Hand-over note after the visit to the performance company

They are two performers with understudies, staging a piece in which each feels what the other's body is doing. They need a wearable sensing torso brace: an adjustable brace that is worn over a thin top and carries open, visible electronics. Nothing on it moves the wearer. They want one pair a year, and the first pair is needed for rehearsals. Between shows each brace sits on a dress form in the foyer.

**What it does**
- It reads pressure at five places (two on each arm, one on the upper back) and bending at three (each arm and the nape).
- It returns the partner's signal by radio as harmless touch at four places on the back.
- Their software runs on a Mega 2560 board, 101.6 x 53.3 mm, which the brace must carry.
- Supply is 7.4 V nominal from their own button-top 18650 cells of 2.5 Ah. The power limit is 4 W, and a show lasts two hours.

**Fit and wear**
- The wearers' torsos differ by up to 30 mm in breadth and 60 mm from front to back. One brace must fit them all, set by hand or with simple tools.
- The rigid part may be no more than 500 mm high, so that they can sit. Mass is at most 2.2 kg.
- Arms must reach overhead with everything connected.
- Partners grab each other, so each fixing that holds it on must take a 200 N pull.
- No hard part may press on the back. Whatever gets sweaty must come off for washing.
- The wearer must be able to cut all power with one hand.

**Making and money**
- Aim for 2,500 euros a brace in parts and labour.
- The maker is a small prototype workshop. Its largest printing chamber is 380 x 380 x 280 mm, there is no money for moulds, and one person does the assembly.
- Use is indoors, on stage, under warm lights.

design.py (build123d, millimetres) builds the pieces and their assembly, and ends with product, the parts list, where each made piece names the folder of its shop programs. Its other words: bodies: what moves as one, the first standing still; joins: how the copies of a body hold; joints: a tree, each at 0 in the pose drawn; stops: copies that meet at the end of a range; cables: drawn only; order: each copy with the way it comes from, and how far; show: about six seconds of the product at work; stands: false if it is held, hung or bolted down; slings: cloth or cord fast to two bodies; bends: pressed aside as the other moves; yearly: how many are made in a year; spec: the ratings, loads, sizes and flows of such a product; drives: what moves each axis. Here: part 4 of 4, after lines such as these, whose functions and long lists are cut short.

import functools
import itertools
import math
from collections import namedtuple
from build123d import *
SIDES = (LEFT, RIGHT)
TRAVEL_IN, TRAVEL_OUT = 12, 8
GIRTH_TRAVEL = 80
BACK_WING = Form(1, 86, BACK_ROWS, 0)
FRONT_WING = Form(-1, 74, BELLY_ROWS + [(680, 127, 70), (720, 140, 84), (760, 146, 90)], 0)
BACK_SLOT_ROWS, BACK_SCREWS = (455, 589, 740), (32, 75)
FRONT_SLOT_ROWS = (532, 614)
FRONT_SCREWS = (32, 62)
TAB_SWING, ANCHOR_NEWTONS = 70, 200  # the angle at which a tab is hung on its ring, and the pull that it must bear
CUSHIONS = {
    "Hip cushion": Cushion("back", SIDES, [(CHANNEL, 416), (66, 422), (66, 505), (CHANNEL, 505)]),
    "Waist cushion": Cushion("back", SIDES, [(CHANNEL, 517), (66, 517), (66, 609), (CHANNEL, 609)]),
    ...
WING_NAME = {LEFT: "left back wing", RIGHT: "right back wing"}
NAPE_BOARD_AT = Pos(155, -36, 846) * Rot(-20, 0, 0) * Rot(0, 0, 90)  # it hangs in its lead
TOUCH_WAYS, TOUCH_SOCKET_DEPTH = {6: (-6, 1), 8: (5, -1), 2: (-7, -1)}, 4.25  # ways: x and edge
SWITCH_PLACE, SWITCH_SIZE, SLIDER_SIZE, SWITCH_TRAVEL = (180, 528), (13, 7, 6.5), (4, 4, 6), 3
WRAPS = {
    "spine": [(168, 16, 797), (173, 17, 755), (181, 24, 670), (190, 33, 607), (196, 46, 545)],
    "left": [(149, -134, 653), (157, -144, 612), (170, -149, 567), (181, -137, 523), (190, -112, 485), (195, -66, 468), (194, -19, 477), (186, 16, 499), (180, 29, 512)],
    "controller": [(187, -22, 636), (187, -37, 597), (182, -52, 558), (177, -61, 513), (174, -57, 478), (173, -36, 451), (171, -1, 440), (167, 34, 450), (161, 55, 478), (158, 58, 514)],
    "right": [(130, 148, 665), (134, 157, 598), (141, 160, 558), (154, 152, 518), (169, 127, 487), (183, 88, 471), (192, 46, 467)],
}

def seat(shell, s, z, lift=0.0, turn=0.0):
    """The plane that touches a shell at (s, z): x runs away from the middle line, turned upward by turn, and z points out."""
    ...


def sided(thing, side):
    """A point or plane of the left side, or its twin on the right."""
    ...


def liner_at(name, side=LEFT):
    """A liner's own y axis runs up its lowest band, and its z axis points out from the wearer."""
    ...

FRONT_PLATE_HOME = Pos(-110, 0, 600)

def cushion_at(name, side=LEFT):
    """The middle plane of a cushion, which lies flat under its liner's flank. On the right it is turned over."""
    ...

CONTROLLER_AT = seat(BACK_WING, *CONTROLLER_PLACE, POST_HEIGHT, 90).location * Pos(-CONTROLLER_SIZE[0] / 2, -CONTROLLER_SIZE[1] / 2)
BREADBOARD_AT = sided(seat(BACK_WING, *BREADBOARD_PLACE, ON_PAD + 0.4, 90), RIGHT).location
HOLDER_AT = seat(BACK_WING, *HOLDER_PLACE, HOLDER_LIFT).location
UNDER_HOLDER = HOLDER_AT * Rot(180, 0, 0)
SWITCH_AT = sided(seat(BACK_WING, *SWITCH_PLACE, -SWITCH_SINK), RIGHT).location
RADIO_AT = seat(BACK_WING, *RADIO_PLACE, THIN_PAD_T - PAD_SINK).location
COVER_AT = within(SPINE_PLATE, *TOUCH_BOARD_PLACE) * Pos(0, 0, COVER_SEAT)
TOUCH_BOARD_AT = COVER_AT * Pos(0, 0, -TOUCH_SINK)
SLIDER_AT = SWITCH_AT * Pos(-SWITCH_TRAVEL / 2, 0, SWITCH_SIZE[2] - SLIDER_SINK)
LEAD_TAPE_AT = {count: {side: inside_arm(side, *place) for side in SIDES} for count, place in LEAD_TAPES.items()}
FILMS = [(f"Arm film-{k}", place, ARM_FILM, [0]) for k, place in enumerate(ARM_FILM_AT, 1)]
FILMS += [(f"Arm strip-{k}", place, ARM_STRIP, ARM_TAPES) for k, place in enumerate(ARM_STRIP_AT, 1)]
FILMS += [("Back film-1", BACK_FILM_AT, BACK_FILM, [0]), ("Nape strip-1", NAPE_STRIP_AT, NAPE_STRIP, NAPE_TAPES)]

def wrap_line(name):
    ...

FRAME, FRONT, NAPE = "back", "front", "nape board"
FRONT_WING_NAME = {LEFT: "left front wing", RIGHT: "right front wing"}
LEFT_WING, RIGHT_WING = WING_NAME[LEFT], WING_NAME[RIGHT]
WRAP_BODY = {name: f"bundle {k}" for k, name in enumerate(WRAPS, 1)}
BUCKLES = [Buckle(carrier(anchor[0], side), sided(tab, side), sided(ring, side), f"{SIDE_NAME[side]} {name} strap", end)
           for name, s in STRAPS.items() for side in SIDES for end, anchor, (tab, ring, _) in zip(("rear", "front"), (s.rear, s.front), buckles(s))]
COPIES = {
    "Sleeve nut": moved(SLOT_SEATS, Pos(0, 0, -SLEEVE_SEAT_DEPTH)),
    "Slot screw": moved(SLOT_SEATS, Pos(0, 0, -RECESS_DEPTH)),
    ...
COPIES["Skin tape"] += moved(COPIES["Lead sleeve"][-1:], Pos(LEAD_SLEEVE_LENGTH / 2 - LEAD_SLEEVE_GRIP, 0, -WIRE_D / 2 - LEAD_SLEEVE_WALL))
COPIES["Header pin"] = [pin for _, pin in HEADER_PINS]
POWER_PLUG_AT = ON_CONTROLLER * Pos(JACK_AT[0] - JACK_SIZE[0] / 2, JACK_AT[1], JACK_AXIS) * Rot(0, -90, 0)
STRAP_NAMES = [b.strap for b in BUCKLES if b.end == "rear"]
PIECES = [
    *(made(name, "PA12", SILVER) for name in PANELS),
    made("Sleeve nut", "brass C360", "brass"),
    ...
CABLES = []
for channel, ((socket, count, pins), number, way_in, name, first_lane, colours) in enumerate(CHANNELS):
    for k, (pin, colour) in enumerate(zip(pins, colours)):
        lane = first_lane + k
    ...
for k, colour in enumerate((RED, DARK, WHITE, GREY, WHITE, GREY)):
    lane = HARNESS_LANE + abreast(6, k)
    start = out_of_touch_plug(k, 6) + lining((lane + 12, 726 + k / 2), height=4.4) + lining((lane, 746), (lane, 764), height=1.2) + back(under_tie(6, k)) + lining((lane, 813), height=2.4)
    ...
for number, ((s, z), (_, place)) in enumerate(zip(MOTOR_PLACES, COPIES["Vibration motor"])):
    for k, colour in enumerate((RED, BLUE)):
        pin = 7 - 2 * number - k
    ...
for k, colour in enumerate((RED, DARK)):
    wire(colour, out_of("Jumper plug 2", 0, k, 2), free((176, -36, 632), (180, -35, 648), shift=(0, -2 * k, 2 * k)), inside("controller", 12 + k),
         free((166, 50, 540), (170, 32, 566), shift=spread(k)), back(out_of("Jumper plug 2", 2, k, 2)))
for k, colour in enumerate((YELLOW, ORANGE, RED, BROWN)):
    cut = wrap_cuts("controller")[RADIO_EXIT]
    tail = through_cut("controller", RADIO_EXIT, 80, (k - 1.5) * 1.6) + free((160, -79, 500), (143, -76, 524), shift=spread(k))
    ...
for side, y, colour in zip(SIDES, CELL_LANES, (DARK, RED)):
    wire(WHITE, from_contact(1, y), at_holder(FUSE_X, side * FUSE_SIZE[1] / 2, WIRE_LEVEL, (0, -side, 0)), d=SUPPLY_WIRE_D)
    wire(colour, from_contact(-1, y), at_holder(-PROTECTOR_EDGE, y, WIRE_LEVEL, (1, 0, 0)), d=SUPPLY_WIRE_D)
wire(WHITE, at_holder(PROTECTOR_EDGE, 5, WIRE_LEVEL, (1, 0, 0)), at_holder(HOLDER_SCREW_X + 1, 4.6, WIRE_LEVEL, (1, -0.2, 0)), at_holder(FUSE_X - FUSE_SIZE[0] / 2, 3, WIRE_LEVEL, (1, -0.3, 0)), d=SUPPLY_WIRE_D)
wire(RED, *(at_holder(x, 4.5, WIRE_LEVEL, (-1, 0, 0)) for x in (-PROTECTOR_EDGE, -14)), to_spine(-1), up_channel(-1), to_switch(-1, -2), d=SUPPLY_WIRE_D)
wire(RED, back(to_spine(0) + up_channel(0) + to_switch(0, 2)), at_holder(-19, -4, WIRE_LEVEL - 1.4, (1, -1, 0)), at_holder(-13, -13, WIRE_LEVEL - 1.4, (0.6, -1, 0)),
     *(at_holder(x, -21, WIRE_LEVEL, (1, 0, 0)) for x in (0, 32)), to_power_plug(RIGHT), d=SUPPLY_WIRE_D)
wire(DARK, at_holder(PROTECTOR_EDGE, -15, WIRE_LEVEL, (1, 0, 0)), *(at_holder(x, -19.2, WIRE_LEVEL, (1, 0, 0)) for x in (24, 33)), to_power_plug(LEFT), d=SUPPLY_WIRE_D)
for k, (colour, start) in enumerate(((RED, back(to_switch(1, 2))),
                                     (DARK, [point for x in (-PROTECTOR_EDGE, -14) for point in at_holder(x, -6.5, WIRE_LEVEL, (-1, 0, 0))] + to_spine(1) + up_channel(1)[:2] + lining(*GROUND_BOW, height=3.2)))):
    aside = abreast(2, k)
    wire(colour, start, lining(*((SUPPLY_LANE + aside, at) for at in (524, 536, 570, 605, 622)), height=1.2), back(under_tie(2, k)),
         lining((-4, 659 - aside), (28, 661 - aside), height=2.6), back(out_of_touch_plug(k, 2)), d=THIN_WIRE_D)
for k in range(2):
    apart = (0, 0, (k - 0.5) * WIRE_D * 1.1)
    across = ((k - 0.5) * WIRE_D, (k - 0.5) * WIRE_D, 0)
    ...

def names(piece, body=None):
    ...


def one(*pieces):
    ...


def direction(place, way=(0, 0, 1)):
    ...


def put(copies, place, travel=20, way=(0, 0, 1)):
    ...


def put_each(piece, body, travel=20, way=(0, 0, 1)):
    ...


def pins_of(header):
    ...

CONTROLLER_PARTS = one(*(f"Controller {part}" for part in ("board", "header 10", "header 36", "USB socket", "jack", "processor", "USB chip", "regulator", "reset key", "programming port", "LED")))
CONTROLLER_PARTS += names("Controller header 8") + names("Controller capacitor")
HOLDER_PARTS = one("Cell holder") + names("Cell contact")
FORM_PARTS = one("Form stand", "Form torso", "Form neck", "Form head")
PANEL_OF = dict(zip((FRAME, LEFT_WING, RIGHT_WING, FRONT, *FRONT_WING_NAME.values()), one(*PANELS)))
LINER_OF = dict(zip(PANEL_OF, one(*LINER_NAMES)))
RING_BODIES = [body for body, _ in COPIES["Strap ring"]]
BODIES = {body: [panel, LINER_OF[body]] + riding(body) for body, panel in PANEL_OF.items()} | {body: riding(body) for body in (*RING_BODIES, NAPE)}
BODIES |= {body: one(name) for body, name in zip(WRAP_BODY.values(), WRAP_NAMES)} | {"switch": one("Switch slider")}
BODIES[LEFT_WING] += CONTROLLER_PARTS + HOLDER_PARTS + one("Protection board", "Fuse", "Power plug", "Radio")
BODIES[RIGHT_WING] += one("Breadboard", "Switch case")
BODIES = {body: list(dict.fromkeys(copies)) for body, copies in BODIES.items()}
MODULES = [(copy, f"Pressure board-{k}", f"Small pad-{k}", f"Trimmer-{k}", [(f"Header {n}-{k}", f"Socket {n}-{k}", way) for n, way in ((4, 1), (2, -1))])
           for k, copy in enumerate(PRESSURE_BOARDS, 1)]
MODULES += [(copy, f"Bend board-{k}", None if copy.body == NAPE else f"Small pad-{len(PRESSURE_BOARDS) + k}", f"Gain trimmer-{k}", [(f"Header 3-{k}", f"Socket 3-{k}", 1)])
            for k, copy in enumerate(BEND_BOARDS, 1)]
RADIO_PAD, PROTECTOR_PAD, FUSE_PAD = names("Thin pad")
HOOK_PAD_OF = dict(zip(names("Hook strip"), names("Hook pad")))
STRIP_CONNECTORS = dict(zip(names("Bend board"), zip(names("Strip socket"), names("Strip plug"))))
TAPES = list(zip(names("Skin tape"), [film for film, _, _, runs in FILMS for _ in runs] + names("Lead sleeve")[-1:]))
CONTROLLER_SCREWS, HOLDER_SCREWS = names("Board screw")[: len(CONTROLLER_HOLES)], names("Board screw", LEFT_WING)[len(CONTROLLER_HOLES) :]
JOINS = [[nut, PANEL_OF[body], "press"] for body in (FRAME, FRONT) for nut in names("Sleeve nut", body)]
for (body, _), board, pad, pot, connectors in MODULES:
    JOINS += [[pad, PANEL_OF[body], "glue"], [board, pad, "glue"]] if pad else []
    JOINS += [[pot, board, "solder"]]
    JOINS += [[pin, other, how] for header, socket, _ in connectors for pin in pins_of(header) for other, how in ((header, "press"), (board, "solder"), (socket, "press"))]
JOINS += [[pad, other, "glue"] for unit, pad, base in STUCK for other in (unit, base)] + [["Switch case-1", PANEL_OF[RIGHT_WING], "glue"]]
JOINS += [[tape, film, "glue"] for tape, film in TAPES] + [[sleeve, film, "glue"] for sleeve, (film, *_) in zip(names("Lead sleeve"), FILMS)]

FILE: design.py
# A hook strip is a pair: its hook half is glued to the panel or pad and its loop half to the liner, and the two peel apart. It is drawn as one
JOINS += [[hook, other, "glue"] for body, panel in PANEL_OF.items() for hook in names("Hook strip", body) for other in (HOOK_PAD_OF.get(hook, panel), LINER_OF[body])]
JOINS += [[foam, PANEL_OF[body], "glue"] for body in (FRAME, FRONT) for piece in ("Hook pad", *CUSHIONS) for foam in names(piece, body)]
JOINS += [[tie, panel, "tie"] for body, panel in PANEL_OF.items() for piece in ("Cable tie", "Lead tie") for tie in names(piece, body)]
JOINS += [[socket, other, how] for board, (socket, housing) in STRIP_CONNECTORS.items() for other, how in ((board, "solder"), (housing, "press"))]
JOINS += [[cell, "Cell holder-1", "snap"] for cell in names("Cell")] + [["Power plug-1", "Controller jack-1", "press"]]
JOINS += [[jumper, f"Controller header 8-{k}", "press"] for jumper, k in (("Jumper plug 2-1", 1), ("Jumper plug 8-1", 2), ("Jumper plug 5-5", 3), ("Jumper plug 2-2", 5))]
JOINS += [[jumper, "Breadboard-1", "press"] for n in (2, 5) for jumper in names(f"Jumper plug {n}", RIGHT_WING)]
JOINS += [[f"Touch socket {n}-1", other, how] for n in TOUCH_WAYS for other, how in (("Touch board-1", "solder"), (f"Touch plug {n}-1", "press"))]
JOINS += [[part, "Controller board-1", "solder"] for part in CONTROLLER_PARTS[1:]]
# A tab is riveted fast, but a hard pull turns it about its one rivet into line with the strap
JOINS += [[rivet, other, "stake"] for rivet, tab, washer, b in zip(names("Rivet"), names("Buckle tab"), names("Rivet washer"), BUCKLES) for other in (tab, PANEL_OF[b.body], washer)]

JOINTS, STOPS = [], []

for wing_bodies, plate_body, shell, rows, screws in ((WING_NAME, FRAME, BACK_WING, BACK_SLOT_ROWS, BACK_SCREWS), (FRONT_WING_NAME, FRONT, FRONT_WING, FRONT_SLOT_ROWS, FRONT_SCREWS)):
    for k, side in enumerate(SIDES):
        body, flank = wing_bodies[side], sided(seat(shell, screws[0], rows[1]), side)
        first = k * len(rows) * len(screws)
        inner, outer = names("Slot screw", plate_body)[first : first + 2]
        JOINTS.append({"name": body, "type": "slide", "on": plate_body, "moves": body, "at": flank.origin, "axis": flank.x_dir, "range": [-TRAVEL_IN, TRAVEL_OUT],
                       "holds_by": [inner, PANEL_OF[body]]})
        STOPS += [{"joint": body, "at": TRAVEL_OUT, "between": [PANEL_OF[body], inner]}, {"joint": body, "at": -TRAVEL_IN, "between": [PANEL_OF[body], outer]}]
JOINTS.insert(0, {"name": "girth", "type": "slide", "on": FRAME, "moves": FRONT, "at": FRONT_PLATE_HOME.position, "axis": [-1, 0, 0], "range": [0, GIRTH_TRAVEL],
                  "comes_out": True, "holds_by": ["Left middle strap-1", "Strap ring-5"]})
JOINTS += [{"name": ring, "type": "hinge", "on": b.body, "moves": ring, "at": b.ring.origin, "axis": -b.ring.y_dir, "slack": True} for ring, b in zip(RING_BODIES, BUCKLES)]
# The wraps and the nape board have no pivot: they hang free on their wires, and the wraps bend with them
JOINTS += [{"name": body, "type": "ball", "on": FRAME, "moves": body, "at": WRAPS[name][0], "axis": wrap_line(name) % 0, "slack": True} for name, body in WRAP_BODY.items()]
JOINTS += [{"name": NAPE, "type": "ball", "on": FRAME, "moves": NAPE, "at": NAPE_BOARD_AT.position, "axis": direction(NAPE_BOARD_AT, (1, 0, 0)), "slack": True}]
JOINTS += [{"name": "switch", "type": "slide", "on": RIGHT_WING, "moves": "switch", "at": SLIDER_AT.position, "axis": direction(SLIDER_AT, (1, 0, 0)), "range": [0, SWITCH_TRAVEL],
            "holds_by": ["Switch slider-1", "Switch case-1"]}]


def buckle_steps(body):
    """Each tab is hung on its ring and closed. Its rivet goes in from outside, and is rolled over on a washer."""
    steps = []
    for k, b in enumerate(BUCKLES, 1):
        if b.body == body:
            hang = {"put": [f"Buckle tab-{k}"], "turn": {"at": b.ring.origin, "axis": b.ring.y_dir, "angle": -TAB_SWING},
                    "from": direction(b.tab.location * Rot(0, -TAB_SWING, 0), (1, 0, 0)), "travel": 35}
            steps += [{"group": f"buckle {k}", "steps": [{"put": [f"Strap ring-{k}"]}, hang]}, put([f"@buckle {k}"], b.tab.location),
                      put([f"Rivet washer-{k}"], b.tab.location, way=(0, 0, -1)), put([f"Rivet-{k}"], b.tab.location)]
    return steps


def module_steps(body):
    steps = []
    for (on, place), board, pad, pot, connectors in MODULES:
        if on == body:
            parts = [{"put": [board]}, put([pot], place, 10)] + [put([header, *pins_of(header)], place, 10) for header, _, _ in connectors]
            parts += [put([socket], place, 8, (way, 0, 0)) for _, socket, way in connectors]
            if board in STRIP_CONNECTORS:
                socket, housing = STRIP_CONNECTORS[board]
                parts += [put([socket], place, 10), put([housing], place, 8, (-1, 0, 0))]
            steps += [{"group": board, "steps": parts}] + ([put([pad], place)] if pad else []) + [put([f"@{board}"], place)]
    return steps


def shell_steps(plate_body, wing_bodies, facing):
    """Three panels with their buckles, joined by sleeve nuts from inside and screws from outside."""
    steps = [{"put": [PANEL_OF[plate_body]]}, *buckle_steps(plate_body), *put_each("Sleeve nut", plate_body, 10, (0, 0, -1))]
    for body in wing_bodies.values():
        steps += [{"group": body, "steps": [{"put": [PANEL_OF[body]]}, *buckle_steps(body)]}, {"put": [f"@{body}"], "from": [facing, 0, 0], "travel": 130}]
    return steps + put_each("Slot screw", plate_body, 12)


def plugs_into(body):
    return [step for n in (8, 5, 2) for step in put_each(f"Jumper plug {n}", body, 10)]


def liner_steps(name, plate_body, wing_bodies):
    """Cushions and hook strips are stuck in. The wings' liners follow, and the centre liner goes over their edges."""
    steps = [put([copy], cushion_at(piece, side), 10, (0, 0, side)) for piece in CUSHIONS for copy, side in zip(names(piece, plate_body), CUSHIONS[piece].sides)]
    steps += put_each("Hook pad", plate_body, 10)
    steps += [step for body in (plate_body, *wing_bodies.values()) for step in put_each("Hook strip", body, 10)]
    steps += [put([LINER_OF[body]], liner_at(f"{name} wing", side), 50, (0, 0, -1)) for side, body in wing_bodies.items()]
    return steps + [put([LINER_OF[plate_body]], liner_at(name), 130, (0, 0, -1))]


def film_steps():
    """Each film gets its sleeve and its tape, and is then laid on the wearer. The leads are taped inside the arms, from the front."""
    steps = []
    for (film, place, *_), sleeve, (_, tail) in zip(FILMS, names("Lead sleeve"), COPIES["Lead sleeve"]):
        parts = [{"put": [film]}, put([sleeve], tail, 10, (1, 0, 0))] + [put([tape], place, 5, (0, 0, -1)) for tape, on in TAPES if on in (film, sleeve)]
        steps += [{"group": film, "steps": parts}, put([f"@{film}"], place)]
    for count, places in LEAD_TAPE_AT.items():
        steps += [{"put": [tape], "path": [direction(place, (0, 0, 4)), [-70, 0, 0]]} for tape, place in zip(names(f"Lead tape {count}"), places.values())]
    return steps


BACK_STEPS = shell_steps(FRAME, WING_NAME, 1) + [
    {"group": "touch board", "steps": [{"put": one("Touch board")}, put([f"Touch socket {n}-1" for n in TOUCH_WAYS], TOUCH_BOARD_AT, 10),
                                       *(step for n in TOUCH_WAYS for step in put_each(f"Touch plug {n}", FRAME, 4))]},
    put(["@touch board"], TOUCH_BOARD_AT), *put_each("Motor pad", FRAME, 10), *put_each("Vibration motor", FRAME, 10),
    *({"put": [tie], "in_place": "tied"} for tie in names("Cable tie")),
    put(one("Touch cover"), COVER_AT), put(names("Board screw", FRAME), COVER_AT),
    put(CONTROLLER_PARTS, CONTROLLER_AT), put(CONTROLLER_SCREWS, CONTROLLER_AT, 25),
    {"group": "pack", "steps": [{"put": HOLDER_PARTS}, put([PROTECTOR_PAD, FUSE_PAD], UNDER_HOLDER, 10), put(one("Protection board", "Fuse"), UNDER_HOLDER, 10)]},
    put(["@pack"], HOLDER_AT), put(HOLDER_SCREWS, HOLDER_AT, 25), put(one("Switch case", "Switch slider"), SWITCH_AT),
    put(["Large pad-1"], BREADBOARD_AT), put(one("Breadboard"), BREADBOARD_AT), put([RADIO_PAD], RADIO_AT), put(one("Radio"), RADIO_AT),
    *module_steps(LEFT_WING), *module_steps(RIGHT_WING), *plugs_into(LEFT_WING), *plugs_into(RIGHT_WING), put(one("Power plug"), POWER_PLUG_AT, 11),
    *({"put": [tie], "in_place": "tied"} for tie in names("Lead tie")),
    *liner_steps("back", FRAME, WING_NAME), put(names("Cell"), HOLDER_AT, 25),
]
FRONT_STEPS = shell_steps(FRONT, FRONT_WING_NAME, -1) + liner_steps("front", FRONT, FRONT_WING_NAME)
ORDER = [
    {"put": FORM_PARTS},
    {"group": "back shell", "steps": BACK_STEPS}, {"put": ["@back shell"], "from": [1, 0, 0], "travel": 150},
    {"group": "front shell", "steps": FRONT_STEPS}, {"put": ["@front shell"], "from": [-1, 0, 0], "travel": 120},
    *({"put": [name], "in_place": "threaded"} for name in one(*STRAP_NAMES)),
    *module_steps(NAPE), *film_steps(),
    *({"put": [name], "from": [1, 0, 0], "travel": 60} for name in one("Controller wrap", "Left wrap", "Spine wrap", "Right wrap")),
]
WIDE, SNUG = ({body: travel for body in (*WING_NAME.values(), *FRONT_WING_NAME.values())} for travel in (TRAVEL_OUT, -TRAVEL_IN / 4))

product = {
    "name": "Wearable sensing torso brace",
    "yearly": 2,
    "pieces": {name: piece for entry in PIECES for name, piece in entry.items()},
    "bodies": BODIES,
    "joins": JOINS,
    "joints": JOINTS,
    "stops": STOPS,
    "slings": [[f"{name}-1", *RING_BODIES[2 * k : 2 * k + 2]] for k, name in enumerate(STRAP_NAMES)],
    "bends": [[f"{b.strap}-1", panel[b.body]] for b in BUCKLES if b.body != FRAME for panel in (PANEL_OF, LINER_OF)]
    + [[LINER_OF[plate_body], LINER_OF[body]] for plate_body, wings in ((FRAME, WING_NAME), (FRONT, FRONT_WING_NAME)) for body in wings.values()],
    "drives": [],  # every axis is set by hand
    "cables": CABLES,
    "order": ORDER,
    "show": [
        {"move": {"girth": 30}, "seconds": 0.8},
        {"move": {"girth": 0}, "seconds": 0.8},
        {"move": WIDE, "seconds": 0.8},
        {"move": SNUG, "seconds": 1},
        {"move": dict.fromkeys(WIDE, 0), "seconds": 0.5},
        {"move": {"switch": SWITCH_TRAVEL}, "seconds": 0.4},
        {"move": {"switch": 0}, "seconds": 0.4},
        {"light": True, "seconds": 1.3},
    ],
    "stands": False,  # it is worn
    "spec": {
        "grams": 1900,
        "volts": 7.4,
        "watts": 4,
        "loads": [{"on": f"Buckle tab-{k}", "newtons": ANCHOR_NEWTONS, "way": b.ring.x_dir, "at": b.ring.origin}
                  for k, b in enumerate(BUCKLES, 1) if b.strap in ("Left middle strap", "Left shoulder strap")],
    },
}
